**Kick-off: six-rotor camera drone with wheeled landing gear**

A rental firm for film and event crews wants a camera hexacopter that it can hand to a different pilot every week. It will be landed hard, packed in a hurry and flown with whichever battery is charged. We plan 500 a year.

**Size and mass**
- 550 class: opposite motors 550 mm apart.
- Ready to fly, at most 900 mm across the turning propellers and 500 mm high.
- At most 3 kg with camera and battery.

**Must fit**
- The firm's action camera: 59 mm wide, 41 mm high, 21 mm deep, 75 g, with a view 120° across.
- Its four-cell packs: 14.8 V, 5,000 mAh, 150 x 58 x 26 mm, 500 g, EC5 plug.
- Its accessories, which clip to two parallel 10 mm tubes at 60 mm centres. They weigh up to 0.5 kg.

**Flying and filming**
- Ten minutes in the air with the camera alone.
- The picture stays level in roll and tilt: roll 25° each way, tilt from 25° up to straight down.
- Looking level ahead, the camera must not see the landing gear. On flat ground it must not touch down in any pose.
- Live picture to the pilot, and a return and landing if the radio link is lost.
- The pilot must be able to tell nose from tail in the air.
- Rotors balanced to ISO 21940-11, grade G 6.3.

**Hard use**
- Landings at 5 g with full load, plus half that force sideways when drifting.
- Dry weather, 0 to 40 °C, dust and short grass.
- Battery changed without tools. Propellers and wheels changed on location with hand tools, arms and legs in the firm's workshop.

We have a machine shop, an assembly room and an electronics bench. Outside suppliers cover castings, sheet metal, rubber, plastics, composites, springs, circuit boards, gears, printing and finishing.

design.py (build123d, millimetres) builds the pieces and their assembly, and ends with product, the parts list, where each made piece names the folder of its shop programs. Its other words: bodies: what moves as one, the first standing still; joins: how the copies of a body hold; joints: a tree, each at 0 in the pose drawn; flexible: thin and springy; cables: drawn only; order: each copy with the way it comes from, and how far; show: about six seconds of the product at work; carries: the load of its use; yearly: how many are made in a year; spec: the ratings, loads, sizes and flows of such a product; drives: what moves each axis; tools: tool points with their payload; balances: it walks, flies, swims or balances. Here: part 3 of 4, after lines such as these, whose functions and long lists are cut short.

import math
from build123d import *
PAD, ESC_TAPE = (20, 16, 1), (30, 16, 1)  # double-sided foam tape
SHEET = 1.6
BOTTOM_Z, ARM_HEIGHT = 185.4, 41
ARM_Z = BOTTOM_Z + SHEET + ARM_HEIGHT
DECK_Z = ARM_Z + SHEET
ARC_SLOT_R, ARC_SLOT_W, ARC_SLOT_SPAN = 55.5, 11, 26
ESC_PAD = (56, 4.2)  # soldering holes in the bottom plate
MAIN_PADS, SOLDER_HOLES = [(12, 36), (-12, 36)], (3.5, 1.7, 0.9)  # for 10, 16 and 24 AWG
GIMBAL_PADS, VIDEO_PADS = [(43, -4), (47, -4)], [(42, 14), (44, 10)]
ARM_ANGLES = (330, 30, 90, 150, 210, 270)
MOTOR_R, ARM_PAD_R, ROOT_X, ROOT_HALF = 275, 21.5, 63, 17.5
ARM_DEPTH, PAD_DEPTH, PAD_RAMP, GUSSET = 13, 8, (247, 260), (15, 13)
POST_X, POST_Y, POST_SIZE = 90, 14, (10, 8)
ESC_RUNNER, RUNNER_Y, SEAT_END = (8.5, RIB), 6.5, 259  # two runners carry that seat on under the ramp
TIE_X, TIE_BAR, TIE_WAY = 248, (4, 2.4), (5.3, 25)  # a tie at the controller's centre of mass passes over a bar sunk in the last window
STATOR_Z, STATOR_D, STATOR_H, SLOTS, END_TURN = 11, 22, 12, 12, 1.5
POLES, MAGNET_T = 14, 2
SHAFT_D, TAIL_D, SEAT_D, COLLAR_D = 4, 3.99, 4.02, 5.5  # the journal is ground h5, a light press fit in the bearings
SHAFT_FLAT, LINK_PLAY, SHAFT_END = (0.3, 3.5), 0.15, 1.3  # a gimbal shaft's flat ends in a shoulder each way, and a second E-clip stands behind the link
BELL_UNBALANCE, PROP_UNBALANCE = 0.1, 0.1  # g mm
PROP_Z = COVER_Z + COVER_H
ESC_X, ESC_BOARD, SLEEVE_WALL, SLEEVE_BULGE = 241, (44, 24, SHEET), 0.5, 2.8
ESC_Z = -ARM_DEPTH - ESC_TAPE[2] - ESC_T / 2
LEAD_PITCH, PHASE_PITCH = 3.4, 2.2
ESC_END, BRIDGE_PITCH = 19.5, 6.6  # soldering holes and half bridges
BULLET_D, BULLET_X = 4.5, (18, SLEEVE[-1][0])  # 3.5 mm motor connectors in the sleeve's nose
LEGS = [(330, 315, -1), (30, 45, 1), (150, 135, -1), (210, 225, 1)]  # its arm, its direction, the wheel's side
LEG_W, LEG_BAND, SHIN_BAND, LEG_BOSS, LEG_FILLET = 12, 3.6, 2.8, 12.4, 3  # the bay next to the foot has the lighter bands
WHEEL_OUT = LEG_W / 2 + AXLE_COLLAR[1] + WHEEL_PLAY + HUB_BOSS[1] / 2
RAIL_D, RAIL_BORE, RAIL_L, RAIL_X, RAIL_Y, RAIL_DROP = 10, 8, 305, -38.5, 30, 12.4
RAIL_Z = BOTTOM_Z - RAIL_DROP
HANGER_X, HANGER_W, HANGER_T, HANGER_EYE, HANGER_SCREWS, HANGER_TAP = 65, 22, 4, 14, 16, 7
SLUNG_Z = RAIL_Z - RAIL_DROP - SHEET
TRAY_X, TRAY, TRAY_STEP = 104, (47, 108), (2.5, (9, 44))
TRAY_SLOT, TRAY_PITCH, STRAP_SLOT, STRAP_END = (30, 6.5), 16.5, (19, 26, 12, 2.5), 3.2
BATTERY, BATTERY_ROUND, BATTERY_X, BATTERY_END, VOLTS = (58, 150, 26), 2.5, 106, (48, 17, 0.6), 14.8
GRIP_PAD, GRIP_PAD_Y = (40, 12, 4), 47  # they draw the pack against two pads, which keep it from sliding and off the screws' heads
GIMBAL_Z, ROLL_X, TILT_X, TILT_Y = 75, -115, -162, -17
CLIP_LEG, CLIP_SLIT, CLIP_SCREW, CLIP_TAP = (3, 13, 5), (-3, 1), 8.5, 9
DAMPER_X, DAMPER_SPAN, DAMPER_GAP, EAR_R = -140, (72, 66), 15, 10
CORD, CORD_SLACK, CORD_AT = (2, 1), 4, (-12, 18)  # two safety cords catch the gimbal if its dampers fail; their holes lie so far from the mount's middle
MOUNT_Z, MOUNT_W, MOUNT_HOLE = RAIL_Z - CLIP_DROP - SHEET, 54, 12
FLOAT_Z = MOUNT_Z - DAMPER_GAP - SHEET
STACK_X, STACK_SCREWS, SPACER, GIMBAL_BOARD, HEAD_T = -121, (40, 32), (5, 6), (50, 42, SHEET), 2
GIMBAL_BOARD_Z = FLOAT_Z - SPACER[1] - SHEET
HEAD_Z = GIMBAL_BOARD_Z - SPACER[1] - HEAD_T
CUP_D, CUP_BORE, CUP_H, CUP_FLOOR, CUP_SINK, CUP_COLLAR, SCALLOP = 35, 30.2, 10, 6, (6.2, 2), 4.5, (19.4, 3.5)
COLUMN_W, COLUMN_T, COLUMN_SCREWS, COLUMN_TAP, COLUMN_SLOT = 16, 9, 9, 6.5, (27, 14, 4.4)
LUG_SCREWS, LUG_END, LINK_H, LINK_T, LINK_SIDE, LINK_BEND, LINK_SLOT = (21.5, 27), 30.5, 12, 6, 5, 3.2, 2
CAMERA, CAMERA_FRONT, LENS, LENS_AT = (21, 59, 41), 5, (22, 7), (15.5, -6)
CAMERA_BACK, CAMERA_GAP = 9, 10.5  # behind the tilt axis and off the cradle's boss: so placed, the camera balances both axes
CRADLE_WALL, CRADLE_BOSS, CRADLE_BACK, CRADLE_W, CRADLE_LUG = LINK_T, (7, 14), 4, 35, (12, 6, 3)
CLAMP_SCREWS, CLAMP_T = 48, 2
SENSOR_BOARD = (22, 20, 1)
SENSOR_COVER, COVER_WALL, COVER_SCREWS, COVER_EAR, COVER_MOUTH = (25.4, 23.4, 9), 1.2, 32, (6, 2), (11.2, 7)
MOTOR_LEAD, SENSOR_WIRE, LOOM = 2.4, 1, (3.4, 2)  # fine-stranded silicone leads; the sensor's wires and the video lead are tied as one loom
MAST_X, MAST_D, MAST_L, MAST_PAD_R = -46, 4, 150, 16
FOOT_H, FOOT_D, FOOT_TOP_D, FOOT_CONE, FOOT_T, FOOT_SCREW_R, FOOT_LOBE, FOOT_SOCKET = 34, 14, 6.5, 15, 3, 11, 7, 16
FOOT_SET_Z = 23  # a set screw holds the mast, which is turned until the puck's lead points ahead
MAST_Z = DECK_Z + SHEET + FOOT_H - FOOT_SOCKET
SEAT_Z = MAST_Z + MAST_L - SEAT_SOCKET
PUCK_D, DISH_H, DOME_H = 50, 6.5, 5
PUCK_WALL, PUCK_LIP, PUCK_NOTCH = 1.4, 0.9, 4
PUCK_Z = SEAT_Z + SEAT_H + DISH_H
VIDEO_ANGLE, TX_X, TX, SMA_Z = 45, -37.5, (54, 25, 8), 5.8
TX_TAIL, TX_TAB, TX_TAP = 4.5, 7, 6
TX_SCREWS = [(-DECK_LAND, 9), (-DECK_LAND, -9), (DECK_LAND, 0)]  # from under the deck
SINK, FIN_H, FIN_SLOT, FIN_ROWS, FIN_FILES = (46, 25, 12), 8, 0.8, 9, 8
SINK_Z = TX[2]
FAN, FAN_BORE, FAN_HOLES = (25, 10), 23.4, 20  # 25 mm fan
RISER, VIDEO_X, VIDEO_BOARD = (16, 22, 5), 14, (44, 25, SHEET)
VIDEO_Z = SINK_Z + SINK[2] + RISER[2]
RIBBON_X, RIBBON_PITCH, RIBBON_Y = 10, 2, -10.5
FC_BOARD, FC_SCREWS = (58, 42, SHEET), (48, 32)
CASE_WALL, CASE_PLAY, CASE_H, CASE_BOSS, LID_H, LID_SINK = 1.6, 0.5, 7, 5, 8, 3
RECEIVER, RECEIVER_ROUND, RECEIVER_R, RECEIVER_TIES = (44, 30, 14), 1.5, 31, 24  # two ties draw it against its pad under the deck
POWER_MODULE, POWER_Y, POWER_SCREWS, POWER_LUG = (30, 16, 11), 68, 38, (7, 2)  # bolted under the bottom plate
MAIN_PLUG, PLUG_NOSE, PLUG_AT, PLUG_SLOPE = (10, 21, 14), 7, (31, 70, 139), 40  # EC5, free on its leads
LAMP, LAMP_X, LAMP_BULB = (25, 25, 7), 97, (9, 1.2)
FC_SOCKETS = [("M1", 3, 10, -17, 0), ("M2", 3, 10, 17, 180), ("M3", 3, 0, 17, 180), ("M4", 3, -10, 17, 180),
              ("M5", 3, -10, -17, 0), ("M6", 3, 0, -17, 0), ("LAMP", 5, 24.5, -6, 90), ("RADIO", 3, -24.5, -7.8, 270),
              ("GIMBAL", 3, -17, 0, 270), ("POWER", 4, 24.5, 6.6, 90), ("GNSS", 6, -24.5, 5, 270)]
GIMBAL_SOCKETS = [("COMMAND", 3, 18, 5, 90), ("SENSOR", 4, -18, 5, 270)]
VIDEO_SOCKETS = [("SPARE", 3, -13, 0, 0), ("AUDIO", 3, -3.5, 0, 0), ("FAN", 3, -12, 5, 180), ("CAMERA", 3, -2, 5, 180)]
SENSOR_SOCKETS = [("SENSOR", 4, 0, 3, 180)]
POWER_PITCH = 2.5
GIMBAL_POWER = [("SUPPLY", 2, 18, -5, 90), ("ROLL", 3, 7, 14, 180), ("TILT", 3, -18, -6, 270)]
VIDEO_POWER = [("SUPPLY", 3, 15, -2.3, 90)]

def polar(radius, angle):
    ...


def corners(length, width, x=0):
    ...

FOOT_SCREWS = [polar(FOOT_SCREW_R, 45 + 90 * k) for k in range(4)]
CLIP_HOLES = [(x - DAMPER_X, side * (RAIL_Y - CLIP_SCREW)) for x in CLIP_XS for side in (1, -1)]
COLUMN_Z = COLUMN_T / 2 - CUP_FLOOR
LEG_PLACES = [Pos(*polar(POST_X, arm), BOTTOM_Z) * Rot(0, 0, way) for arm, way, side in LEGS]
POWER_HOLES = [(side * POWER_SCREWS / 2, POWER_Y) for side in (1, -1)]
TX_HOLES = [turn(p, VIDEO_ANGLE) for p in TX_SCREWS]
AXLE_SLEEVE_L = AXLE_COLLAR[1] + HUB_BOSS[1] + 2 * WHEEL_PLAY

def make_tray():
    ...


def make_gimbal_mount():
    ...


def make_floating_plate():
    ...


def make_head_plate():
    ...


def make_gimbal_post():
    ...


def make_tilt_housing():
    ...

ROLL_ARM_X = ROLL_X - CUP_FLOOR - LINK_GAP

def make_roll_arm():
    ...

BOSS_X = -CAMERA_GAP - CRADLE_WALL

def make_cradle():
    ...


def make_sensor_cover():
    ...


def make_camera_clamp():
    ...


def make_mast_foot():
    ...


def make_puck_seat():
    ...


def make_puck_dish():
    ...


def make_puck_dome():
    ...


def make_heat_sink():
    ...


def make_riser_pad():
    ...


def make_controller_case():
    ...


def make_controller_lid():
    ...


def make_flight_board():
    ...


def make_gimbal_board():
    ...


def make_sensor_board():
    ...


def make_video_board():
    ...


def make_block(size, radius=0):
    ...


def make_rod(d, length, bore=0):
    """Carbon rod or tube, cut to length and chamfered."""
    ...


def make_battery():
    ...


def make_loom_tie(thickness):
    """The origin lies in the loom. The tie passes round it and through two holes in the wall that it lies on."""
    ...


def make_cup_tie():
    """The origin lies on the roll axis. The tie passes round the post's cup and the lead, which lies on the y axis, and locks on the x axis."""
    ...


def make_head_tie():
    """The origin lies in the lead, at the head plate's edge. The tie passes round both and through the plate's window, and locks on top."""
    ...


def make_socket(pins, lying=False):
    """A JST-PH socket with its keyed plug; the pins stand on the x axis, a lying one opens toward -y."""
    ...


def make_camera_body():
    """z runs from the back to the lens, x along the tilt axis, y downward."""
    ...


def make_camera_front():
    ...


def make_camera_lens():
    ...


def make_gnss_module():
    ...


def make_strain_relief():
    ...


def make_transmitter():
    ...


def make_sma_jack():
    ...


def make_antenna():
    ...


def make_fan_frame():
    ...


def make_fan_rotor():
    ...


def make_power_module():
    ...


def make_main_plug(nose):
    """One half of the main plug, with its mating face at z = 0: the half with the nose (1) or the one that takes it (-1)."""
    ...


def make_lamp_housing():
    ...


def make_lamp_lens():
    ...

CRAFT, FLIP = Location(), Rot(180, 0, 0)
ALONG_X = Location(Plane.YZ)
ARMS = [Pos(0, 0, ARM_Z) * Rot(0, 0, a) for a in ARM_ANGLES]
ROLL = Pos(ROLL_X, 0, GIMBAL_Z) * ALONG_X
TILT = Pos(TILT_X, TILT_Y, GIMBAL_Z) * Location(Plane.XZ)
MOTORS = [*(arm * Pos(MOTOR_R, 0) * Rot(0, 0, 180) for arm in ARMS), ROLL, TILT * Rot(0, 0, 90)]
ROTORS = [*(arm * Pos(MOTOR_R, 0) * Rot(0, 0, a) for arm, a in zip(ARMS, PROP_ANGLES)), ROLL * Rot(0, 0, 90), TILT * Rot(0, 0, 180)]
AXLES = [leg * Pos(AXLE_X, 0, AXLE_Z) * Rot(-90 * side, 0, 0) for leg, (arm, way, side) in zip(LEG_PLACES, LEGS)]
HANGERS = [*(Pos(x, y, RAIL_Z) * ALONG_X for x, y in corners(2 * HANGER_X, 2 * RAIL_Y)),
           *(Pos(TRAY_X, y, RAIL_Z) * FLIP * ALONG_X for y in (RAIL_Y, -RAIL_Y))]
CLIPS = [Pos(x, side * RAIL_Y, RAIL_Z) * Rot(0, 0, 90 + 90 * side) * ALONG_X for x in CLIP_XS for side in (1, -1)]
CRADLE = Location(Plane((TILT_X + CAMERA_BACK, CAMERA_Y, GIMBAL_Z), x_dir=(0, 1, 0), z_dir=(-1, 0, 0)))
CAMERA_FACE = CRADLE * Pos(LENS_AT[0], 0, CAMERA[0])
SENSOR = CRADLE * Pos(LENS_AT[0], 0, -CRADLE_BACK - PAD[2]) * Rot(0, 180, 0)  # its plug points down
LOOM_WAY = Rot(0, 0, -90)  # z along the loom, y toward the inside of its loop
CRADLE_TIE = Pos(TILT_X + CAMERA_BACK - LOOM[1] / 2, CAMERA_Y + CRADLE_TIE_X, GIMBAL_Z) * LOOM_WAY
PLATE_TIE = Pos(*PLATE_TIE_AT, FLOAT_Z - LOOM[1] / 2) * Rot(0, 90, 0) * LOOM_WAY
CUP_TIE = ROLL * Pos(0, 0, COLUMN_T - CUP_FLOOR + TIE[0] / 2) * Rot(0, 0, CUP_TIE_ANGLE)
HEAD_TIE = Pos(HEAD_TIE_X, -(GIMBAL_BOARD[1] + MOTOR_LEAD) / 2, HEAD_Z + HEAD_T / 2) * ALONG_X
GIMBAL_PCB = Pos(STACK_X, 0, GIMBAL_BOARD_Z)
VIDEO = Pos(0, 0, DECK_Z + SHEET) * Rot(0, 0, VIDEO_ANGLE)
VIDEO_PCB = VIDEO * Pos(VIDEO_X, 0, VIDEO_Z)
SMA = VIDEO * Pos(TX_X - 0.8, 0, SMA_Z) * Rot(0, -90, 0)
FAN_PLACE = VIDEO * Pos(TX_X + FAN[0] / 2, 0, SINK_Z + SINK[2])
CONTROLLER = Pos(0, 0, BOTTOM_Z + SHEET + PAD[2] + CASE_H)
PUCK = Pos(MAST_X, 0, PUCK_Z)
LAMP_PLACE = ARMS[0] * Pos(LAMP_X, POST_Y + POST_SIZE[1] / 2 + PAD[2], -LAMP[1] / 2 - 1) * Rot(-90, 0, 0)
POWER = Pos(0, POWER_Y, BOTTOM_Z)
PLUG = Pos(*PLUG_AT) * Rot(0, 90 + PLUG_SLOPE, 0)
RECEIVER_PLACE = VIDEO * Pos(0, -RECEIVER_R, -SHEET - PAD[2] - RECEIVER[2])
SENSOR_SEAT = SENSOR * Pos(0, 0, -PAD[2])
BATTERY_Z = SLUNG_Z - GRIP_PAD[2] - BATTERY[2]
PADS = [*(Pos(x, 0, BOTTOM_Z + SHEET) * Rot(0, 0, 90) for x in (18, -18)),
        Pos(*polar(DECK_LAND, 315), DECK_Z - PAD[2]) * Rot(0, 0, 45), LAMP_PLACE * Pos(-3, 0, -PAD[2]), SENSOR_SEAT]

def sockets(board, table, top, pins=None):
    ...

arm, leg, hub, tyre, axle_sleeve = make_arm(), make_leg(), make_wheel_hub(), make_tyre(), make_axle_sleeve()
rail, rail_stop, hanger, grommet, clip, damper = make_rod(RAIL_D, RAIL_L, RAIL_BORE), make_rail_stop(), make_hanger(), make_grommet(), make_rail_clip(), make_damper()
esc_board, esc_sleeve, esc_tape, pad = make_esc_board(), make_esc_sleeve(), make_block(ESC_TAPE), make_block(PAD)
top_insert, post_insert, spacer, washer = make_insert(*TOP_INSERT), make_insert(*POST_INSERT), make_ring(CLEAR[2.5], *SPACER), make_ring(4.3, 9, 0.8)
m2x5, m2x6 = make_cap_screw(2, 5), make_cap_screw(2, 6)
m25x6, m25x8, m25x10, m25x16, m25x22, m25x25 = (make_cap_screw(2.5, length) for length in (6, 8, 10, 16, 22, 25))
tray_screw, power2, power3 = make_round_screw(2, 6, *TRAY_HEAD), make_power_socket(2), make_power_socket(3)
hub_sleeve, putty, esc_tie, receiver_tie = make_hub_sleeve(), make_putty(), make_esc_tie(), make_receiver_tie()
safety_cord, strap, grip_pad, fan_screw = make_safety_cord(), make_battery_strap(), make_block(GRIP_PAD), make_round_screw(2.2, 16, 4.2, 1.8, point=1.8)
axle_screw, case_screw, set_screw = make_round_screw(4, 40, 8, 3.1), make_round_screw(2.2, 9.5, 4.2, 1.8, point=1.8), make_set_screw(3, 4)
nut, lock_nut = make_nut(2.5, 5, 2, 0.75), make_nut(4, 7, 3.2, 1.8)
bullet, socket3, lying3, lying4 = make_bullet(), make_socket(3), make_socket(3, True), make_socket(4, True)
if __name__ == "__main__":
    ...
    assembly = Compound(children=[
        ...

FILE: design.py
        *[at * Pos(SEAT_END - ESC_TAPE[0] / 2, 0, -ARM_DEPTH - ESC_TAPE[2]) * esc_tape for at in ARMS],  # ESC tape
        *[at * Pos(TIE_X, 0) * ALONG_X * esc_tie for at in ARMS],  # ESC tie
        *[at * pad for at in PADS],  # Foam pad
        *[at * leg for at in LEG_PLACES],  # Leg
        *[at * Pos(0, 0, LEG_W / 2) * axle_sleeve for at in AXLES],  # Axle sleeve
        *[at * Pos(0, 0, WHEEL_OUT) * hub for at in AXLES],  # Wheel hub
        *[at * Pos(0, 0, WHEEL_OUT) * tyre for at in AXLES],  # Tyre
        *[at * Pos(0, 0, z) * washer for at in AXLES for z in (LEG_W / 2 + AXLE_SLEEVE_L, -LEG_W / 2 - 0.8)],  # Axle washer
        *[at * Pos(0, 0, LEG_W / 2 + AXLE_SLEEVE_L + 0.8) * axle_screw for at in AXLES],  # Axle screw
        *[at * Pos(0, 0, -LEG_W / 2 - 0.8) * FLIP * lock_nut for at in AXLES],  # Axle nut
        *[Pos(RAIL_X - RAIL_L / 2, y, RAIL_Z) * ALONG_X * rail for y in (RAIL_Y, -RAIL_Y)],  # Rail
        *[Pos(RAIL_X + RAIL_L / 2, y, RAIL_Z) * ALONG_X * rail_stop for y in (RAIL_Y, -RAIL_Y)],  # Rail stop
        *[at * hanger for at in HANGERS],  # Hanger
        *[at * grommet for at in HANGERS],  # Grommet
        *[at * Pos(s * HANGER_SCREWS / 2, RAIL_DROP + SHEET) * Rot(-90, 0, 0) * m2x6 for at in HANGERS[:4] for s in (1, -1)],  # Hanger screw
        *[at * Pos(s * HANGER_SCREWS / 2, RAIL_DROP + SHEET) * Rot(-90, 0, 0) * tray_screw for at in HANGERS[4:] for s in (1, -1)],  # Tray screw
        Pos(TRAY_X, 0, SLUNG_Z) * make_tray(),  # Battery tray-1
        *[Pos(TRAY_X, s * GRIP_PAD_Y, SLUNG_Z - GRIP_PAD[2]) * grip_pad for s in (1, -1)],  # Grip pad
        *[Pos(TRAY_X, s * STRAP_SLOT[1], SLUNG_Z) * Location(Plane.XZ) * strap for s in (1, -1)],  # Battery strap
        Pos(BATTERY_X, 0, BATTERY_Z) * make_battery(),  # Battery-1
        POWER * make_power_module(),  # Power module-1
        *[Pos(*p, BOTTOM_Z + SHEET) * m25x8 for p in POWER_HOLES],  # Module screw
        *[Pos(*p, BOTTOM_Z - POWER_LUG[1]) * FLIP * nut for p in POWER_HOLES],  # Module nut
        PLUG * make_main_plug(-1),  # Module plug-1
        PLUG * make_main_plug(1),  # Battery plug-1
        CONTROLLER * make_controller_case(),  # Controller case-1
        CONTROLLER * make_flight_board(),  # Flight board-1
        CONTROLLER * make_controller_lid(),  # Controller lid-1
        *[CONTROLLER * Pos(*p, LID_H - LID_SINK) * case_screw for p in corners(*FC_SCREWS)],  # Case screw
        *[at * socket3 for at in sockets(CONTROLLER, FC_SOCKETS, SHEET, 3)],  # Socket 3-pin
        sockets(CONTROLLER, FC_SOCKETS, SHEET, 4)[0] * make_socket(4),  # Socket 4-pin-1
        sockets(CONTROLLER, FC_SOCKETS, SHEET, 5)[0] * make_socket(5),  # Socket 5-pin-1
        sockets(CONTROLLER, FC_SOCKETS, SHEET, 6)[0] * make_socket(6),  # Socket 6-pin-1
        RECEIVER_PLACE * make_block(RECEIVER, RECEIVER_ROUND),  # Receiver-1
        *[VIDEO * Pos(s * RECEIVER_TIES / 2, 0) * ALONG_X * receiver_tie for s in (1, -1)],  # Receiver tie
        LAMP_PLACE * make_lamp_housing(),  # Lamp housing-1
        LAMP_PLACE * Pos(0, 0, LAMP[2]) * make_lamp_lens(),  # Lamp lens-1
        Pos(MAST_X, 0, DECK_Z + SHEET) * make_mast_foot(),  # Mast foot-1
        *[Pos(MAST_X + x, y, DECK_Z + SHEET + FOOT_T) * m25x8 for x, y in FOOT_SCREWS],  # Foot screw
        *[Pos(MAST_X + x, y, DECK_Z) * FLIP * nut for x, y in FOOT_SCREWS],  # Foot nut
        Pos(MAST_X, 0, MAST_Z) * make_rod(MAST_D, MAST_L),  # Mast-1
        Pos(MAST_X, MAST_D / 2 + 4, DECK_Z + SHEET + FOOT_SET_Z) * Rot(-90, 0, 0) * set_screw,  # Mast screw-1
        Pos(MAST_X, 0, SEAT_Z) * make_puck_seat(),  # Puck seat-1
        PUCK * make_puck_dish(),  # Puck dish-1
        PUCK * Pos(0, 0, PUCK_WALL - DISH_H) * make_gnss_module(),  # Satellite module-1
        PUCK * Pos(-PUCK_D / 2, 0) * Rot(0, -90, 0) * make_strain_relief(),  # Strain relief-1
        PUCK * make_puck_dome(),  # Puck dome-1
        VIDEO * make_transmitter(),  # Transmitter-1
        *[Pos(*p, DECK_Z) * FLIP * m25x6 for p in TX_HOLES],  # Transmitter screw
        SMA * make_sma_jack(),  # Antenna jack-1
        SMA * Pos(0, 0, 5) * make_antenna(),  # Antenna-1
        VIDEO * Pos(TX_X + SINK[0] / 2, 0, SINK_Z) * make_heat_sink(),  # Heat sink-1
        FAN_PLACE * make_fan_frame(),  # Fan frame-1
        FAN_PLACE * make_fan_rotor(),  # Fan rotor-1
        *[FAN_PLACE * Pos(*p, FAN[1]) * fan_screw for p in corners(FAN_HOLES, FAN_HOLES)],  # Fan screw
        VIDEO * Pos(TX_X + SINK[0] - RISER[0] / 2 - 1, 0, SINK_Z + SINK[2]) * make_riser_pad(),  # Riser pad-1
        VIDEO_PCB * make_video_board(),  # Video board-1
        *[at * lying3 for at in [*sockets(VIDEO_PCB, VIDEO_SOCKETS, SHEET), *sockets(GIMBAL_PCB, GIMBAL_SOCKETS, SHEET, 3)]],  # Side socket 3-pin
        *[at * power3 for at in [*sockets(VIDEO_PCB, VIDEO_POWER, SHEET), *sockets(GIMBAL_PCB, GIMBAL_POWER, SHEET, 3)]],  # Power socket 3-pin
        sockets(GIMBAL_PCB, GIMBAL_POWER, SHEET, 2)[0] * power2,  # Power socket 2-pin-1
        sockets(GIMBAL_PCB, GIMBAL_SOCKETS, SHEET, 4)[0] * lying4,  # Side socket 4-pin-1
        sockets(SENSOR, SENSOR_SOCKETS, SENSOR_BOARD[2])[0] * lying4,  # Sensor socket-1
        *[at * clip for at in CLIPS],  # Rail clip
        *[at * Pos(CLIP_SCREW, CLIP_LEG[2]) * Rot(-90, 0, 0) * m25x16 for at in CLIPS],  # Pinch screw
        *[Pos(DAMPER_X + x, y, MOUNT_Z) * FLIP * m25x8 for x, y in CLIP_HOLES],  # Clip screw
        Pos(DAMPER_X, 0, MOUNT_Z) * make_gimbal_mount(),  # Gimbal mount-1
        *[Pos(*p, MOUNT_Z - DAMPER_GAP / 2) * damper for p in corners(*DAMPER_SPAN, DAMPER_X)],  # Damper
        Pos(DAMPER_X, 0, FLOAT_Z) * make_floating_plate(),  # Floating plate-1
        *[Pos(DAMPER_X + CORD_AT[0], s * CORD_AT[1], MOUNT_Z + SHEET) * Rot(0, 0, 90 - 90 * s) * ALONG_X * safety_cord for s in (1, -1)],  # Safety cord
        *[Pos(*p, z) * spacer for z in (HEAD_Z + HEAD_T, GIMBAL_BOARD_Z + SHEET) for p in corners(*STACK_SCREWS, STACK_X)],  # Spacer
        GIMBAL_PCB * make_gimbal_board(),  # Gimbal board-1
        Pos(STACK_X, 0, HEAD_Z) * make_head_plate(),  # Head plate-1
        *[Pos(*p, FLOAT_Z + SHEET) * m25x22 for p in corners(*STACK_SCREWS, STACK_X)],  # Stack screw
        *[Pos(*p, HEAD_Z) * FLIP * nut for p in corners(*STACK_SCREWS, STACK_X)],  # Stack nut
        *[Pos(ROLL_X + COLUMN_Z, s * COLUMN_SCREWS / 2, HEAD_Z + HEAD_T) * m25x6 for s in (1, -1)],  # Column screw
        ROLL * make_gimbal_post(),  # Gimbal post-1
        Pos(ROLL_ARM_X, 0, GIMBAL_Z) * make_roll_arm(),  # Roll arm-1
        TILT * make_tilt_housing(),  # Tilt housing-1
        *[TILT * Pos(x, 0, LINK_SIDE) * m25x10 for x in LUG_SCREWS],  # Lug screw
        CRADLE * make_cradle(),  # Cradle-1
        Pos(ROLL_ARM_X - LINK_T / 2, 0, GIMBAL_Z + SHAFT_D / 2 - SHAFT_FLAT[0] + 4) * set_screw,  # Set screw-1
        CRADLE * Pos(BOSS_X + CRADLE_WALL / 2, 0, CAMERA_BACK + SHAFT_D / 2 - SHAFT_FLAT[0] + 4) * set_screw,  # Set screw-2
        CRADLE * make_camera_body(),  # Camera body-1
        CRADLE * Pos(0, 0, CAMERA[0] - CAMERA_FRONT) * make_camera_front(),  # Camera front-1
        CAMERA_FACE * Pos(0, LENS_AT[1]) * make_camera_lens(),  # Camera lens-1
        CAMERA_FACE * make_camera_clamp(),  # Camera clamp-1
        *[CAMERA_FACE * Pos(0, s * CLAMP_SCREWS / 2, CLAMP_T) * m25x25 for s in (1, -1)],  # Clamp screw
        SENSOR * make_sensor_board(),  # Sensor board-1
        SENSOR_SEAT * make_sensor_cover(),  # Sensor cover-1
        *[SENSOR_SEAT * Pos(s * COVER_SCREWS / 2, 0, COVER_EAR[1]) * m2x5 for s in (1, -1)],  # Cover screw
        CRADLE_TIE * Rot(0, 0, 180) * make_loom_tie(CRADLE_BACK),  # Cradle tie-1
        PLATE_TIE * make_loom_tie(SHEET),  # Plate tie-1
        CUP_TIE * make_cup_tie(),  # Cup tie-1
        HEAD_TIE * make_head_tie(),  # Head tie-1
    ])


# ---------------------------------------------------------------- leads

def stops(place, *rows, body="frame"):
    """Points of a lead in a place's own coordinates: x, y, z and its direction there."""
    return [[body, list((place * Pos(*row[:3])).position), list(((place * Pos(*row[3:])).position - place.position).normalized())] for row in rows]


CORE = 1.4  # over the insulation of 24 AWG, the most that a JST-PH contact takes
LONG_LEAD = 4  # the arm with the long servo lead: pulse, ground, and a red core that is idle at both ends
INSULATION = {"black": "#1c1c1c", "red": "#c41a1a", "yellow": "#e6d020", "orange": "#e0661c", "green": "#2f9a3c", "white": "#e8e8e8"}


def lead(d, colour, *runs):
    return {"d": d, "finish": f"{INSULATION[colour]} plastic", "through": [stop for run in runs for stop in run]}


def socket_of(board, table, name, top=SHEET):
    return sockets(board, [row for row in table if row[0] == name], top)[0]


def into_controller(name, before, aside=0):
    """The last bend of a lead: over the lid and down into its plug."""
    plug = (socket_of(CONTROLLER, FC_SOCKETS, name) * Pos(aside, -0.55, 8)).position
    way = Vector(plug.X - before[-1][1][0], plug.Y - before[-1][1][1]).normalized()
    return before + stops(Pos(plug), (-7.5 * way.X, -7.5 * way.Y, 7.5, way.X, way.Y, 0), (0, 0, 0, 0, 0, -1))


def into_side(socket, aside=0, body="frame"):
    return stops(socket, (aside, -8.25, 2.6, 0, 1, 0), body=body)


def backward(run):
    return [[body, point, [-v for v in way]] for body, point, way in run[::-1]]


def round_the_case(radius, z):
    """From the rear to the front, on the -y side of the flight controller."""
    return stops(CRAFT, *[(*polar(radius, a), z, *polar(1, a - 90), 0) for a in (-30, -60, -90, -120, -145)])


def down_to_gimbal(y):
    return stops(CRAFT, (-ARC_SLOT_R, y, BOTTOM_Z, 0, 0, -1), (-ARC_SLOT_R - 2, y, 150, -0.15, 0, -1), (-78, y, 129, -1, 0, 0))


def camera_loop(across, inward):
    """One lead of the loom: up through the cradle's tie, and round the free loop for roll and tilt to the tie under the floating plate."""
    at = lambda place, body, run=0: stops(place, (across, inward, run, 0, 0, 1), body=body)
    bend = lambda point, heading: Pos(*point) * Rot(0, heading, 0) * LOOM_WAY
    return (at(CRADLE_TIE, "tilt", -CRADLE_BOSS[1] / 2) + at(CRADLE_TIE, "tilt") + at(bend((-156, -1.2, 81), -35), "tilt")
            + at(bend((-173, -6.5, 131), 85), "frame") + at(PLATE_TIE, "frame"))


def tilt_motor_lead():
    """Bedded in silicone in the housing's notch, it arches free along the roll axis to the tie on the post's cup, and returns along the head plate."""
    return (stops(MOTORS[7], (9, 0, 7.3, 1, 0, 0), (CUP_D / 2, 0, 7.3, 1, 0, 0), body="roll")
            + stops(CRAFT, (-122, -13, 97, 0.35, 0, -1)) + stops(CUP_TIE, (0, (CUP_D + MOTOR_LEAD) / 2, 0, 0, 0, 1))
            + stops(CRAFT, (-99, -19, 103, 0, -0.4, 1)) + stops(HEAD_TIE, (0, 0, 20, 0, 0, -1), (0, 0, 0, 0, 0, -1), (0, 0, -14, 0, 0, -1))
            + stops(CRAFT, (-157, -14, 123.5, 0, 1, 0.7)) + into_side(socket_of(GIMBAL_PCB, GIMBAL_POWER, "TILT")))

def wiring():
    leads = []
    for k, at in enumerate(ARMS):
        under, esc_in, esc_out = ESC_Z - ESC_BOARD[2] / 2, ESC_X - ESC_END, ESC_X + BULLET_X[1]
        for y, colour in ((PHASE_PITCH, "yellow"), (0, "red"), (-PHASE_PITCH, "black")):
            leads.append(lead(1.8, colour, stops(at, (MOTOR_R - 9, y, 7.5, -1, 0, 0), (256, y, 7.2, -1, 0, -0.05), (239, y, 5.2, -1, 0, -0.25),
                                                 (231.8, y, -3.4, 0, 0, -1), (239, y, -10.6, 1, 0, 0), (esc_out, y, -PAD_DEPTH, 1, 0, 0),
                                                 (esc_out + 6, 2 * y, (ESC_Z - PAD_DEPTH) / 2, 0, y / 4, -1), (esc_out, y * BRIDGE_PITCH / PHASE_PITCH, ESC_Z, -1, 0, 0))))
        along = lambda y, d: stops(at, (esc_in, y, under - d / 2, -1, 0, 0), (205, y, under - d / 2, -1, 0, 0), (140, y, -16, -1, 0, 0), (POST_X, y, -18, -1, 0, -0.1))
        for side, colour in ((1, "black"), (-1, "red")):
            y = (side + 1) / 2 * LEAD_PITCH
            leads.append(lead(2.4, colour, along(y, 2.4), stops(at, (68, side * ESC_PAD[1], -24, -1, 0, -0.6), (ESC_PAD[0], side * ESC_PAD[1], -ARM_HEIGHT, 0, 0, -1))))
        if k != LONG_LEAD:
            leads.append(lead(2, "yellow", into_controller(f"M{k + 1}", along(-LEAD_PITCH, 2) + stops(at, (55, -1, -17, -1, 0, 0)))))
            continue
        for n, colour in enumerate(("yellow", "red", "black")):  # its slack is laid round the flight controller
            radius, rise = 64 - 2 * n, CORE * n
            slack = (stops(at, (72 - rise, 13, -19, -0.3, 1, -0.3))
                     + stops(CRAFT, *[(*polar(radius, a), 192 + rise / 2, *polar(1, a + 90), 0) for a in (250, 275, 300, 325)],
                             (radius - 6, -13, 200, -0.2, 1, 0.8), (43, 1 - rise, 211, -1, 0, 0.2), (8, -5 - rise, 212, -1, -0.3, 0)))
            leads.append(lead(CORE, colour, into_controller(f"M{k + 1}", along(-1.9 - 0.9 * rise, CORE) + slack, 2 * n - 2)))
    top = BOTTOM_Z + SHEET
    for colour, (x, y), pole in (("red", MAIN_PADS[0], 5), ("black", MAIN_PADS[1], -5)):
        leads.append(lead(4.5, colour, stops(PLUG, (0, pole, MAIN_PLUG[2], 0, 0, 1)),
                          stops(CRAFT, (58, PLUG_AT[1] + pole * 0.5, 127, 1, 0, 0.1), (BATTERY_X - BATTERY[0] / 2, PLUG_AT[1] - 2 + pole * 0.5, BATTERY_Z + 8, 1, 0, 0.6))))
        leads.append(lead(4.5, colour, stops(POWER, (8, pole * 0.7, -POWER_MODULE[2], 0, 0, -1)), stops(PLUG, (0, pole, -MAIN_PLUG[2], 0, 0, 1))))
        leads.append(lead(4.5, colour, stops(POWER, (0.7 * x, -POWER_MODULE[1] / 2, -4, 0, -1, 0)), stops(CRAFT, (x, y, BOTTOM_Z - 2.3, 0, -1, 0))))
    leads.append(lead(2, "black", into_controller("POWER", stops(POWER, (POWER_MODULE[0] / 2, -3, -8, 1, 0, 0))
                      + stops(CRAFT, (25, 56, 177, 0.2, -1, 0), (25, 48.8, 184, 0, 0, 1), (25, 46, 200, 0, -0.4, 1)))))
    leads.append(lead(2.4, "black", into_controller("LAMP", stops(LAMP_PLACE, (-LAMP[0] / 2, 0, LAMP[2] / 2, -1, 0, 0), (-35, 2, 7, -1, 0, 0.2)))))
    for k, colour in enumerate(("orange", "red", "orange")):
        pin = 2 - 2 * k  # the same at both ends of a lead
        leads.append(lead(CORE, colour, into_controller("RADIO", stops(RECEIVER_PLACE, (-RECEIVER[0] / 2, 1.5 * k, 5, -1, 0, 0))
                          + stops(CRAFT, (-20, -48 + 1.5 * k, 216, -1, 0, -0.2), (-38, -42 + 1.5 * k, 212, -1, 0.5, -0.3), (-52 + 1.5 * k, -26, 208, 0, 1, 0)), pin)))
        leads.append(lead(CORE, colour, into_controller("GIMBAL", backward(stops(CRAFT, (-48, -14 + 1.5 * k, 207, -1, 0.3, -0.6)) + down_to_gimbal(6 - 1.5 * k)
                          + into_side(socket_of(GIMBAL_PCB, GIMBAL_SOCKETS, "COMMAND"), pin)), pin)))
    mast = Pos(MAST_X, 0, PUCK_Z)
    leads.append(lead(2.4, "black", into_controller("GNSS", stops(mast, (-14, 0, -1.6, -1, 0, 0.1), (-22, 0, 0, -1, 0, 0), (-36, 0, 0, -1, 0, 0), (-49, 0, -11, 0, 0, -1),
                      (-24, 0, -41, 1, 0, -0.9), (-3, -3, -65, 0.4, -0.1, -1), (3, -3, -98, 0, 0, -1), (1, -4.8, -143, 0, -0.15, -1), (0, -9.4, -163, 0, -0.3, -1),
                      (-5, -20, -180, 0, -0.1, -1), (2, -14, -196, 0.6, 1, -0.1)))))
    up_to_video = lambda k: (stops(CRAFT, (48 - 1.2 * k, 25 + 2 * k, ARM_Z, 0, 0.1, 1), (43 - 1.5 * k, 31 + 1.5 * k, 253, -0.6, 0, 1))
                             + into_side(socket_of(VIDEO_PCB, VIDEO_POWER, "SUPPLY"), POWER_PITCH * (k - 1)))
    for k, colour in enumerate(("red", "black")):
        leads.append(lead(CORE, colour, stops(CRAFT, (*VIDEO_PADS[k], top, 0, 0, 1)), up_to_video(k)))
        leads.append(lead(CORE, colour, stops(CRAFT, (*GIMBAL_PADS[k], top, 0, 0, 1)), round_the_case(46.5 + 2.2 * k, 197), down_to_gimbal(-6 - 2.2 * k),
                          into_side(socket_of(GIMBAL_PCB, GIMBAL_POWER, "SUPPLY"), POWER_PITCH * (0.5 - k))))
        leads.append(lead(1.2, colour, stops(FAN_PLACE, (9 - 1.5 * k, FAN[0] / 2, FAN[1] - 2.5, 0, 1, 0), (18, 20 + 1.5 * k, FAN[1] - 2, 1, 0, 0)),
                          into_side(socket_of(VIDEO_PCB, VIDEO_SOCKETS, "FAN"), -2 * k)))
    for k, colour in enumerate(("orange", "orange", "green", "white", "red")):
        leads.append(lead(1.3, colour, stops(VIDEO, (RIBBON_X + 1.4 * k, RIBBON_Y, TX_TAIL, 0, 0, 1), (RIBBON_X + RIBBON_PITCH * k, RIBBON_Y, VIDEO_Z, 0, 0, 1))))
    under_plate = FLOAT_Z - CORE / 2
    from_camera = (stops(CRADLE, (44, -10, 0, 0, 0, -1), (42.5, -3, -7, -0.3, 1, 0), (26, 15, -5.3, -1, 0, 0), (4, 15, -5, -1, 0, 0.3), body="tilt")
                   + camera_loop((CORE - LOOM[0]) / 2, 0)
                   + stops(CRAFT, *[(x, 11.5, under_plate, 1, 0, 0) for x in (-146, -98)], (-88, 5, under_plate, 1, -1.2, -0.1)))
    leads.append(lead(CORE, "yellow", backward(up_to_video(2)), stops(CRAFT, (52, 8, 200, 0.1, -1, -0.3)), round_the_case(51, 196), down_to_gimbal(-2), backward(from_camera)))
    leads.append(lead(MOTOR_LEAD, "black", stops(MOTORS[6], (9, 0, 7.3, 1, 0, 0), (22, 0, 7.3, 1, 0, 0), (36, 20, 5, 0, 1, 0), (34, 44, 0, -0.1, 1, 0)),
                      into_side(socket_of(GIMBAL_PCB, GIMBAL_POWER, "ROLL"))))
    leads.append(lead(MOTOR_LEAD, "black", tilt_motor_lead()))
    sensor = socket_of(SENSOR, SENSOR_SOCKETS, "SENSOR", SENSOR_BOARD[2])
    for k, (file, layer) in enumerate(((0, 1), (0, 0), (1, 1), (1, 0))):  # two by two in the loom
        pin = 2 * k - 3
        leads.append(lead(SENSOR_WIRE, "black", backward(into_side(sensor, pin, "tilt")), stops(CRADLE, (4.5, 18.5 + 1.1 * k, -5.5 - layer, -1, 0, 0.5), body="tilt"),
                          camera_loop(CORE - LOOM[0] / 2 + (file + 0.5) * SENSOR_WIRE, (layer - 0.5) * SENSOR_WIRE),
                          into_side(socket_of(GIMBAL_PCB, GIMBAL_SOCKETS, "SENSOR"), pin)))
    return leads


# ---------------------------------------------------------------- product

def copies(name, first, last=None):
    return [f"{name}-{k}" for k in range(first, (last or first) + 1)]


def put(names, way=(0, 0, 1), travel=30, place=CRAFT):
    """One step of assembly: what goes in, and the way it comes from in that place's own coordinates."""
    return {"put": [names] if isinstance(names, str) else names, "from": stops(place, (0, 0, 0, *way))[0][2], "travel": travel}


def tied(*names):
    return {"put": list(names), "in_place": "tied"}


def motor_names(k):
    """The copies of motor k: six on the arms, then roll and tilt."""
    kinds = ("Stator core", "Winding", "Rotor ring", "Bell cover", "Rotor shaft") if k < 7 else ("Gimbal stator core", "Gimbal winding", "Blue rotor ring", "Gimbal cap", "Gimbal shaft")
    return [f"{kind}-{k if k < 7 else k - 6}" for kind in kinds]


def rotor_copies(k):
    return [*motor_names(k)[2:], f"Magnet ring-{k}", f"Shim-{k}", f"E-clip-{k}", *copies("Bearing inner ring", 2 * k - 1, 2 * k)]


def stator_copies(k):
    return [*motor_names(k)[:2], f"Motor base-{k}", *copies("Bearing outer ring", 2 * k - 1, 2 * k)]


def motor_joins(k):
    core, winding, ring, cover, shaft = motor_names(k)
    return [[core, f"Motor base-{k}", "glue"], [f"Magnet ring-{k}", ring, "glue"], [ring, cover, "glue"], [shaft, cover, "press"], [f"E-clip-{k}", shaft, "snap"],
            *[[outer, f"Motor base-{k}", "press"] for outer in copies("Bearing outer ring", 2 * k - 1, 2 * k)],
            *[[inner, shaft, "press"] for inner in copies("Bearing inner ring", 2 * k - 1, 2 * k)]]  # a push fit, line to line; the balls locate the ring


def motor_steps(k):
    """The shaft goes into the upper bearing while a tube anvil backs its inner ring through the empty lower seat.
    The lower bearing follows, pushed on both rings, with the base in a collet and the shaft's nose on the anvil."""
    core, winding, ring, cover, shaft = motor_names(k)
    at, bearing = ROTORS[k - 1], lambda n: [f"Bearing outer ring-{n}", f"Bearing inner ring-{n}"]
    bell = [{"put": [cover]}, put(shaft, DOWN, 20, at), {"group": f"ring {k}", "steps": [{"put": [ring]}, put(f"Magnet ring-{k}", UP, 20, at)]},
            put(f"@ring {k}", DOWN, 45, at)]
    if k in SIX:  # the finished bell is spun on a balancing machine, and putty goes in on its light side
        inward = stops(at, (0, 0, 0, -1, 0, 0))[0][2]
        bell.append({"put": [f"Balancing putty-{k}"], "path": [[2 * MAGNET_T * v for v in inward], [0, 0, -PROP_Z]], "balance_g_mm": BELL_UNBALANCE})
    return {"group": f"motor {k}", "steps": [
        {"put": [f"Motor base-{k}"]}, put(bearing(2 * k), UP, 10, at), put([core, winding], UP, 25, at),
        {"group": f"bell {k}", "steps": bell}, put(f"@bell {k}", UP, 45, at), put(bearing(2 * k - 1), DOWN, 25, at),
        put(f"Shim-{k}", DOWN, 15, at), put(f"E-clip-{k}", (-1, 0, 0), 25, at)]}


def arm_name(k):
    return f"White arm-{k}" if k < 3 else f"Black arm-{k - 2}"


def propeller_name(k):
    return f"Propeller {'CCW' if k % 2 else 'CW'}-{(k + 1) // 2}"


def arm_inserts(k):
    return copies("Top insert", 4 * k - 3, 4 * k), copies("Post insert", 2 * k - 1, 2 * k)


def arm_steps(k):
    at, upper, lower = ARMS[k - 1], 2 * k - 1, 2 * k
    esc = [{"put": [f"ESC board-{k}"]}, put(copies("Bullet connector", 3 * k - 2, 3 * k), (1, 0, 0), 10, at), put(copies("ESC capacitor", upper, lower), UP, 10),
           put(f"Gap pad-{upper}", UP, 10), put(f"Heat plate-{upper}", UP, 10), put(f"Gap pad-{lower}", DOWN, 10), put(f"Heat plate-{lower}", DOWN, 10),
           put(f"ESC sleeve-{k}", (1, 0, 0), 70, at)]
    return {"group": f"arm {k}", "steps": [
        {"put": [arm_name(k)]}, put(arm_inserts(k)[0], UP, 8), put(arm_inserts(k)[1], DOWN, 12),
        motor_steps(k), put(f"@motor {k}"), put(copies("Motor screw", 4 * k - 3, 4 * k), DOWN, 15), put(f"ESC tape-{k}", DOWN, 10),
        {"group": f"esc {k}", "steps": esc}, put(f"@esc {k}", DOWN), tied(f"ESC tie-{k}")]}


def propeller_steps(k):
    """With its sleeves pressed in, it is balanced on a mandrel in its bore."""
    return {"group": f"propeller {k}", "steps": [
        {"put": [propeller_name(k)]}, {**put(copies("Hub sleeve", 2 * k - 1, 2 * k), UP, 8), "balance_g_mm": PROP_UNBALANCE}]}


def arm_screws(k):
    """The two lower screws of arm k: through a leg, or through the bottom plate alone."""
    legged = [arm for arm, way, side in LEGS]
    on_leg = ARM_ANGLES[k - 1] in legged
    n = [a for a in ARM_ANGLES if (a in legged) == on_leg].index(ARM_ANGLES[k - 1]) + 1
    return copies("Leg screw" if on_leg else "Post screw", 2 * n - 1, 2 * n)


def hanger_steps(k):
    return {"group": f"hanger {k}", "steps": [{"put": [f"Hanger-{k}"]}, put(f"Grommet-{k}", (1, 0, 0), 12)]}


def wheel_steps(k):
    at = AXLES[k - 1]
    return [{"group": f"wheel {k}", "steps": [{"put": [f"Wheel hub-{k}"]}, put(f"Tyre-{k}", UP, 25, at), put(f"Axle sleeve-{k}", DOWN, 25, at),
                                              put(f"Axle washer-{2 * k - 1}", UP, 10, at), put(f"Axle screw-{k}", UP, 45, at)]},
            put(f"@wheel {k}", UP, 30, at), put(f"Axle washer-{2 * k}", DOWN, 12, at), put(f"Axle nut-{k}", DOWN, 12, at)]


def made(folder, material, finish):
    return {"folder": folder, "material": material, "finish": finish}


def bought(name, finish, material=None, grams=None):
    return {"bought": name, "finish": finish, **({"material": material, "grams": grams} if material else {})}


UP, DOWN, SIX, FOUR = (0, 0, 1), (0, 0, -1), range(1, 7), range(1, 5)
ALU, NYLON, BLACK, STEEL_BLACK, ANODISED = "aluminium 6061-T6", "PA6-GF30", "#2b2b2b plastic", "blackened steel", "#2e2e30 anodised"
LAMINATE, CARBON = "FR4", "carbon fibre"
STATOR, GIMBAL_STATOR = "wound stator 2212, 12 slots, 850 rpm/V, 14.8 V 15 A", "wound gimbal stator 2212, 12 slots, 10 ohm, 14.8 V 0.5 A"
CAMERA_UNIT, FAN_UNIT = "action camera 59 x 41 x 21 with its own cell", "fan 25 x 25 x 10, 5 V 0.6 W"
LAMP_UNIT, TX_UNIT = "LED status lamp module 5 V 1 W with micro-USB set-up port", "video transmitter module 5.8 GHz 200 mW, 14.8 V 3 W"
FC_PLUGS = [*copies("Socket 3-pin", 1, 8), "Socket 4-pin-1", "Socket 5-pin-1", "Socket 6-pin-1"]
VIDEO_PLUGS = [*copies("Side socket 3-pin", 1, 4), "Power socket 3-pin-1"]
GIMBAL_PLUGS = ["Side socket 3-pin-5", "Side socket 4-pin-1", "Power socket 2-pin-1", *copies("Power socket 3-pin", 2, 3)]
TIE_UNIT = "heat-stabilised cable tie 2.5 x 150, 80 N, drawn to 10 N and cut off"

product = {
    "name": "Camera hexacopter with wheeled landing gear",
    "yearly": 500,
    "pieces": {
        "Bottom plate": made("bottom_plate", LAMINATE, BLACK), "Top plate": made("top_plate", LAMINATE, BLACK), "Deck": made("deck", LAMINATE, BLACK),
        "White arm": made("arm", NYLON, "#d4d4d4 plastic"), "Black arm": made("arm", NYLON, BLACK), "Leg": made("leg", NYLON, BLACK),
        "Wheel hub": made("wheel_hub", "PA6", "#7fb0ba plastic"), "Tyre": made("tyre", "foam", "#2a2a2a rubber"),
        "Axle sleeve": made("axle_sleeve", ALU, ANODISED), "Rail stop": made("rail_stop", ALU, ANODISED),
        "Hanger": made("hanger", ALU, "#e09a4a anodised"), "Battery tray": made("tray", LAMINATE, BLACK),
        "Motor base": made("motor_base", ALU, ANODISED), "Bell cover": made("bell_cover", ALU, ANODISED), "Gimbal cap": made("gimbal_cap", ALU, ANODISED),
        "Rotor ring": made("rotor_ring", "mild steel S235", "#0c0c0c paint"), "Blue rotor ring": made("rotor_ring", "mild steel S235", "#2330c0 paint"),
        "Rotor shaft": made("rotor_shaft", "stainless steel 420", "stainless steel"), "Gimbal shaft": made("gimbal_shaft", "stainless steel 420", "stainless steel"),
        "Propeller CCW": made("propeller_ccw", NYLON, "#302e32 plastic"),
        "Propeller CW": made("propeller_cw", NYLON, "#302e32 plastic"), "Hub sleeve": made("hub_sleeve", ALU, ANODISED),
        "Heat plate": made("heat_plate", ALU, "aluminium"), "Sensor cover": made("sensor_cover", "ASA", BLACK),
        "ESC board": made("esc_board", "FR4", "green plastic"), "Flight board": made("flight_board", "FR4", "green plastic"),
        "Gimbal board": made("gimbal_board", "FR4", "#d0d0d0 plastic"), "Sensor board": made("sensor_board", "FR4", "black plastic"),
        "Video board": made("video_board", "FR4", "#46589c plastic"), "Riser pad": made("riser_pad", "foam", "#dcdcd4 rubber"),
        "Controller case": made("controller_case", "ABS", BLACK), "Controller lid": made("controller_lid", "ABS", BLACK),
        "Mast foot": made("mast_foot", ALU, ANODISED), "Puck seat": made("puck_seat", ALU, ANODISED),
        "Puck dish": made("puck_dish", "ASA", BLACK), "Puck dome": made("puck_dome", "ASA", "#c8c8c8 plastic"), "Heat sink": made("heat_sink", ALU, "aluminium"),
        "Rail clip": made("rail_clip", ALU, ANODISED), "Gimbal mount": made("gimbal_mount", LAMINATE, "#302e32 plastic"),
        "Floating plate": made("floating_plate", LAMINATE, BLACK), "Head plate": made("head_plate", ALU, ANODISED),
        "Gimbal post": made("gimbal_post", ALU, ANODISED), "Roll arm": made("roll_arm", ALU, ANODISED), "Tilt housing": made("tilt_housing", ALU, ANODISED),
        "Cradle": made("cradle", ALU, ANODISED), "Camera clamp": made("camera_clamp", ALU, ANODISED),

        "Stator core": bought(STATOR, "steel", "electrical steel M270-35A", 12), "Winding": bought(STATOR, "#d8b060 paint", "copper", 10),  # enamelled wire
        "Gimbal stator core": bought(GIMBAL_STATOR, "steel", "electrical steel M270-35A", 12), "Gimbal winding": bought(GIMBAL_STATOR, "copper", "copper", 10),
        "Magnet ring": bought("14 NdFeB arc magnets N42SH 12 x 2 in their spacer ring", "nickel", "NdFeB", 12),
        "Bearing outer ring": {"bought": "BEARING 684"}, "Bearing inner ring": {"bought": "BEARING 684"},
        "Shim": bought("brass shim washer 4.1 x 5.6 x 0.5", "brass", "brass", 0.05), "E-clip": {"bought": "DIN6799 3.2"}, "Link clip": {"bought": "DIN6799 3.2"},
        "Balancing putty": bought("two-part epoxy balancing putty", "#4a5a78 plastic", "epoxy", 0.02),
        "Link sleeve": bought("brass spacer 4.1 x 5.6 x 5.5", "brass", "brass", 0.5), "Top insert": {"bought": "INSERT M2.5x4"}, "Post insert": {"bought": "INSERT M3x8"},
        "Rail": bought("woven carbon fibre tube 10 x 8, 305 long", "#262626 plastic", CARBON, 13.4),
        "Mast": bought("pultruded carbon fibre rod 4, 150 long", "#262626 plastic", CARBON, 2.9),
        # Every screw in a tapped hole or an insert goes in with medium thread locker; every nut has a nylon ring
        **{name: bought(size, STEEL_BLACK) for size, names in {
            "ISO4762 M2x5": ["Cover screw"], "ISO4762 M2x6": ["Hanger screw"], "ISO7045 M2x6": ["Tray screw"],
            "ISO4762 M2.5x6": ["Top screw", "Column screw", "Transmitter screw"], "ISO4762 M2.5x8": ["Deck screw", "Foot screw", "Module screw", "Clip screw"],
            "ISO4762 M2.5x10": ["Fork screw", "Lug screw"], "ISO4762 M2.5x16": ["Pinch screw"], "ISO4762 M2.5x22": ["Stack screw"], "ISO4762 M2.5x25": ["Clamp screw"],
            "ISO7380 M3x8": ["Motor screw", "Post screw", "Propeller screw"], "ISO7380 M3x14": ["Leg screw"],
            "ISO7045 M4x40": ["Axle screw"], "TAPPING 2.2x9.5": ["Case screw"], "TAPPING 2.2x16": ["Fan screw"],
            "ISO4026 M3x4": ["Set screw", "Mast screw"], "ISO7089 M4": ["Axle washer"],
            "ISO10511 M2.5": ["Deck nut", "Foot nut", "Stack nut", "Fork nut", "Module nut"], "ISO10511 M4": ["Axle nut"]}.items() for name in names},
        "Spacer": bought("nylon spacer 2.7 x 5 x 6", "black plastic", "PA6", 0.1),
        "Grommet": bought("rubber grommet for a 10 tube, in a 14 hole in 4 mm", "#222222 rubber", "rubber", 3),
        "Damper": bought("rubber gimbal damper ball 15, for 8 mm holes", "#222222 rubber", "rubber", 1.5),
        "Safety cord": {**bought("flat braided polyester cord 2 x 1, 200 N, tied in a loop", "#d8641e fabric", "fabric", 0.3), "flexible": True},
        "Bullet connector": bought("3.5 mm bullet socket for a board's edge with its sleeved plug, 50 A", "#202020 plastic", "brass", 1.3),
        "ESC capacitor": bought("sleeved polymer capacitor 220 uF 25 V, 6.3 x 8, 15 milliohm, 4 A ripple", "#202020 plastic", "aluminium", 0.5),
        "Gap pad": bought("self-adhesive silicone thermal pad 18 x 18 x 3, 3 W/mK", "#8fa4b8 rubber", "silicone", 2.4),
        "ESC sleeve": bought("heat-shrink tube 40 flat (25.4 bore, 2:1, 125 C), 65 long, as shrunk", "#2b2b2b rubber", "rubber", 2),
        "ESC tape": bought("double-sided acrylic foam tape 30 x 16 x 1", "#303030 rubber", "foam", 0.3),
        **{name: {**bought(TIE_UNIT, BLACK, "PA6", 0.3), "flexible": True} for name in ("ESC tie", "Receiver tie", "Cradle tie", "Plate tie", "Cup tie", "Head tie")},
        "Foam pad": bought("double-sided foam tape 20 x 16 x 1", "#303030 rubber", "foam", 0.1),
        "Grip pad": bought("self-adhesive non-slip sponge rubber strip 12 x 5, 40 long, as squeezed", "#e4e4e4 rubber", "foam", 0.8),
        "Battery strap": {**bought("hook-and-loop battery strap 10 x 250, 100 N", "#e4e4e4 fabric", "fabric", 1.5), "flexible": True},
        "Battery": bought("LiPo battery pack 4S 14.8 V 5000 mAh 30C with protection, thermistor and balance lead", "#e4e4e4 plastic", "lithium polymer", 500),
        "Battery plug": bought("EC5 anti-spark plug 120 A, the pack's half", "#d8641e plastic", "PA6", 7),
        "Module plug": bought("EC5 plug 120 A, the craft's half", "#d8641e plastic", "PA6", 6),
        "Power module": bought("power module with two fixing lugs, 120 A current sensor and 5.3 V 2.25 A regulator", BLACK, "ABS", 20),
        "Receiver": bought("radio receiver 2.4 GHz, S-bus, 5 V 0.3 W", BLACK, "ABS", 14),
        "Lamp housing": bought(LAMP_UNIT, BLACK, "ABS", 9), "Lamp lens": bought(LAMP_UNIT, "#dcb840 plastic", "PC", 1),
        "Satellite module": bought("GNSS receiver module with patch antenna and compass, 5 V 0.3 W", "#b8a890 plastic", "FR4", 14),
        "Strain relief": bought("rubber strain relief for 2.5 mm cable", "#b4c0c4 rubber", "rubber", 0.3),
        "Transmitter": {**bought(TX_UNIT, "aluminium", "aluminium", 18),
                        "threads": [{"male": False, "d": 2.5, "pitch": 0.45, "from": [x, y, 0], "to": [x, y, TX_TAP if x < 0 else TX_TAIL]} for x, y in TX_SCREWS]},
        "Antenna jack": {**bought(TX_UNIT, "#d0aa80 paint", "brass", 3), "threads": [{"male": True, "d": 6.35, "pitch": 0.706, "from": [0, 0, 5], "to": [0, 0, 10]}]},  # gold plated
        "Antenna": {**bought("rod antenna 5.8 GHz, SMA", BLACK, "PC", 12), "threads": [{"male": False, "d": 6.35, "pitch": 0.706, "from": [0, 0, 0], "to": [0, 0, 6]}]},
        "Fan frame": bought(FAN_UNIT, "#202020 plastic", "PBT", 5), "Fan rotor": bought(FAN_UNIT, "#202020 plastic", "PBT", 2),
        "Camera body": bought(CAMERA_UNIT, "#70706a plastic", "ABS", 58), "Camera front": bought(CAMERA_UNIT, "#78aad2 plastic", "ABS", 8),
        "Camera lens": bought(CAMERA_UNIT, "#34342e plastic", "glass", 9),
        **{f"Socket {n}-pin": bought(f"JST-PH {n}-pin top-entry socket with its plug", "#e0d8b0 plastic", "PA6", 0.1 * n) for n in (3, 4, 5, 6)},
        **{f"Side socket {n}-pin": bought(f"JST-PH {n}-pin side-entry socket with its plug", "#cdbb6a plastic", "PA6", 0.1 * n) for n in (3, 4)},
        **{f"Power socket {n}-pin": bought(f"JST-EH {n}-pin side-entry socket with its plug, 3 A", "#cdbb6a plastic", "PA6", 0.15 * n) for n in (2, 3)},
        "Sensor socket": bought("JST-PH 4-pin surface-mount side-entry socket with its plug", "#cdbb6a plastic", "PA6", 0.4),
    },
    "bodies": {
        "frame": ["Bottom plate-1"],
        **{f"rotor {k}": [*rotor_copies(k), f"Balancing putty-{k}", propeller_name(k), *copies("Hub sleeve", 2 * k - 1, 2 * k), *copies("Propeller screw", 2 * k - 1, 2 * k)]
           for k in SIX},
        "roll": [*rotor_copies(7), *stator_copies(8), "Roll arm-1", "Tilt housing-1", "Set screw-1", "Link sleeve-1", "Link clip-1",
                 *copies("Lug screw", 1, 2), *copies("Motor screw", 29, 32)],
        "tilt": [*rotor_copies(8), "Cradle-1", "Set screw-2", "Link clip-2", "Camera body-1", "Camera front-1", "Camera lens-1", "Camera clamp-1",
                 *copies("Clamp screw", 1, 2), "Link sleeve-2", "Sensor board-1", "Sensor socket-1", "Foam pad-5", "Sensor cover-1", *copies("Cover screw", 1, 2), "Cradle tie-1"],
        **{f"wheel {k}": [f"Wheel hub-{k}", f"Tyre-{k}"] for k in FOUR},
        "fan": ["Fan rotor-1"],
    },
    "joins": [
        *[join for k in range(1, 9) for join in motor_joins(k)],
        *[[f"Link clip-{k}", f"Gimbal shaft-{k}", "snap"] for k in (1, 2)],
        *[[f"Balancing putty-{k}", f"Magnet ring-{k}", "glue"] for k in SIX],
        *[[sleeve, propeller_name(k), "press"] for k in SIX for sleeve in copies("Hub sleeve", 2 * k - 1, 2 * k)],
        *[[insert, arm_name(k), "press"] for k in SIX for insert in sum(arm_inserts(k), [])],  # melted in
        *[[f"ESC sleeve-{k}", f"ESC board-{k}", "crimp"] for k in SIX],  # shrunk on by hot air
        *[[bullet, f"ESC board-{k}", "solder"] for k in SIX for bullet in copies("Bullet connector", 3 * k - 2, 3 * k)],
        *[[f"ESC capacitor-{n}", f"ESC board-{k}", "solder"] for k in SIX for n in (2 * k - 1, 2 * k)],
        *[[f"Gap pad-{n}", side, "glue"] for k in SIX for n in (2 * k - 1, 2 * k) for side in (f"ESC board-{k}", f"Heat plate-{n}")],
        *[[f"ESC tape-{k}", side, "glue"] for k in SIX for side in (arm_name(k), f"ESC sleeve-{k}")],
        *[[f"ESC tie-{k}", side, "tie"] for k in SIX for side in (arm_name(k), f"ESC sleeve-{k}")],
        *[[f"Receiver tie-{k}", side, "tie"] for k in (1, 2) for side in ("Deck-1", "Receiver-1")],
        ["Cradle tie-1", "Cradle-1", "tie"], ["Plate tie-1", "Floating plate-1", "tie"], ["Cup tie-1", "Gimbal post-1", "tie"], ["Head tie-1", "Head plate-1", "tie"],
        *[[f"Foam pad-{k + 1}", side, "glue"] for k, sides in enumerate([
            *[("Bottom plate-1", "Controller case-1")] * 2, ("Deck-1", "Receiver-1"),
            ("White arm-1", "Lamp housing-1"), ("Cradle-1", "Sensor board-1")]) for side in sides],
        *[[f"Tyre-{k}", f"Wheel hub-{k}", "glue"] for k in FOUR],
        *[[f"Grommet-{k}", f"Hanger-{k}", "snap"] for k in SIX],
        *[[f"Grommet-{k}", f"Rail-{rail}", "press"] for k, rail in zip(SIX, (1, 1, 2, 2, 1, 2))],  # the rubber is stretched by 0.6
        # The tray is captive between the rails' stops and the legs, and the rails between these and the gimbal's clips, which slide to trim the craft
        *[[f"Rail stop-{k}", f"Rail-{k}", "glue"] for k in (1, 2)],
        *[[f"Rail clip-{k}", f"Rail-{2 - k % 2}", "clamp"] for k in FOUR],
        *[[f"Damper-{k}", plate, "snap"] for k in FOUR for plate in ("Gimbal mount-1", "Floating plate-1")],
        *[[f"Safety cord-{k}", "Gimbal mount-1", "tie"] for k in (1, 2)],  # slack under the floating plate, so that the dampers can work
        *[[f"Grip pad-{k}", "Battery tray-1", "glue"] for k in (1, 2)],
        *[[f"Battery strap-{k}", side, "tie"] for k in (1, 2) for side in ("Battery tray-1", "Battery-1")],
        *[[socket, board, "solder"] for board, held in (
            ("Flight board-1", FC_PLUGS), ("Video board-1", VIDEO_PLUGS), ("Gimbal board-1", GIMBAL_PLUGS), ("Sensor board-1", ["Sensor socket-1"])) for socket in held],
        ["Battery plug-1", "Module plug-1", "press"],  # held by its sprung contacts and pulled by hand
        ["Mast-1", "Puck seat-1", "glue"], ["Puck dish-1", "Puck seat-1", "glue"],
        ["Satellite module-1", "Puck dish-1", "glue"], ["Puck dome-1", "Puck dish-1", "glue"], ["Strain relief-1", "Puck dish-1", "glue"],
        # Lamp and camera come whole from their makers
        ["Lamp lens-1", "Lamp housing-1", "glue"], ["Camera lens-1", "Camera front-1", "glue"], ["Camera front-1", "Camera body-1", "glue"],
        ["Heat sink-1", "Transmitter-1", "glue"], ["Riser pad-1", "Heat sink-1", "glue"], ["Riser pad-1", "Video board-1", "glue"],
    ],
    "joints": [
        *[{"name": f"rotor {k}", "type": "hinge", "on": "frame", "moves": f"rotor {k}", "at": list((ROTORS[k - 1] * Pos(0, 0, STATOR_Z)).position), "axis": UP} for k in SIX],
        {"name": "roll", "type": "hinge", "on": "frame", "moves": "roll", "at": [ROLL_X + STATOR_Z, 0, GIMBAL_Z], "axis": [1, 0, 0], "range": [-30, 30]},
        {"name": "tilt", "type": "hinge", "on": "roll", "moves": "tilt", "at": [TILT_X, TILT_Y - STATOR_Z, GIMBAL_Z], "axis": [0, 1, 0], "range": [-90, 30]},
        *[{"name": f"wheel {k}", "type": "hinge", "on": "frame", "moves": f"wheel {k}", "at": at, "axis": axis}
          for k in FOUR for body, at, axis in stops(AXLES[k - 1], (0, 0, WHEEL_OUT, *UP))],
        {"name": "fan", "type": "hinge", "on": "frame", "moves": "fan", "at": list((FAN_PLACE * Pos(0, 0, FAN[1] / 2)).position), "axis": UP},
    ],
    "drives": [
        # 850 rpm/V gives 0.0112 N m/A. Hover: 4.1 N a rotor at 5,050 rpm and 0.08 N m. Rated: 8.4 N at 7,200 rpm and 15 A in the winding.
        # Peak, for seconds: each ESC's shunt holds the winding at 20 A, which is 11 N at 8,400 rpm and 18 A from the pack; 2.7 times the weight
        *[{"joint": f"rotor {k}", "by": [f"Stator core-{k}", f"Magnet ring-{k}"], "rated": 0.16, "peak": 0.22, "speed": 46800} for k in SIX],
        *[{"joint": joint, "by": [f"Gimbal stator core-{k - 6}", f"Magnet ring-{k}"], "rated": 0.04, "peak": 0.08, "speed": 200} for k, joint in ((7, "roll"), (8, "tilt"))],
    ],
    "tools": [{"on": "Rail-1", "at": [0, RAIL_Y, RAIL_Z], "payload_kg": 0.5}],
    "balances": True,
    # Supply rails
    #   14.8 V, 110 A peak: battery (150 A), EC5 anti-spark plug (120 A, the isolator), power module (120 A), 10 AWG pair, bottom plate (120 A).
    #   14.8 V, 18 A each: bottom plate, 16 AWG pair under each arm, ESC board (30 A, 440 uF, with current limit and thermistor),
    #     three bullet connectors and phase leads, rotor motor 1 to 6.
    #   14.8 V, 1 A: bottom plate, 2 A fuse, 24 AWG pair, two-pin JST-EH, gimbal board; its two drivers, a three-pin JST-EH and three-core lead each, roll and tilt motor.
    #   14.8 V, 0.5 A: bottom plate, 2 A fuse, 24 AWG pair, three-pin JST-EH, video board; five-wire ribbon, transmitter; step-down converter, 5 V 0.12 A, fan.
    #   5.3 V, 0.5 A of 2.25 A: power module, four-core lead with voltage and current sense, flight board; from there receiver, lamp and puck.
    #   The soldered joints on the bottom plate are covered with silicone, which also relieves the leads.
    # Signals
    #   Flight board M1 to M6, yellow twin lead (pulse and ground), ESC boards. Receiver, three wires, S-bus input.
    #   Puck, six-core lead, serial and I2C inputs. Flight board, three wires, gimbal board (tilt and mode as one train of pulses; the middle wire is idle).
    #   Flight board, five-core lead, lamp and its USB set-up port. The gimbal board has its own USB port at its edge, behind a TVS array.
    #   Sensor board, four wires, gimbal board (I2C). Camera, yellow screened lead, video board.
    #   These five cross roll and tilt in one service loop, and the tilt motor's lead crosses roll in another.
    # There are no brakes, encoders or stop button: the radio disarms the motors, and a lost signal lands the craft.
    "cables": wiring(),
    "order": [
        {"put": ["Bottom plate-1"]},
        *[step for k in FOUR for step in (put(f"Leg-{k}", DOWN), put(copies("Fork screw", 2 * k - 1, 2 * k), UP, 12), put(copies("Fork nut", 2 * k - 1, 2 * k), DOWN, 8))],
        *[step for k in FOUR for step in (hanger_steps(k), put(f"@hanger {k}", DOWN), put(copies("Hanger screw", 2 * k - 1, 2 * k), UP, 12))],
        {"group": "controller", "steps": [
            {"put": ["Flight board-1"]}, put(FC_PLUGS, UP, 10), put("Controller case-1", DOWN), put("Controller lid-1"), put(copies("Case screw", 1, 4), UP, 15)]},
        put(copies("Foam pad", 1, 2), UP, 10), put("@controller"),
        put("Power module-1", DOWN), put(copies("Module screw", 1, 2), UP, 12), put(copies("Module nut", 1, 2), DOWN, 8),
        *[step for k in SIX for step in (arm_steps(k), put(f"@arm {k}", UP, 50), put(arm_screws(k), DOWN, 18))],
        put("Foam pad-4", UP, 8, LAMP_PLACE), put(["Lamp housing-1", "Lamp lens-1"], UP, 12, LAMP_PLACE),
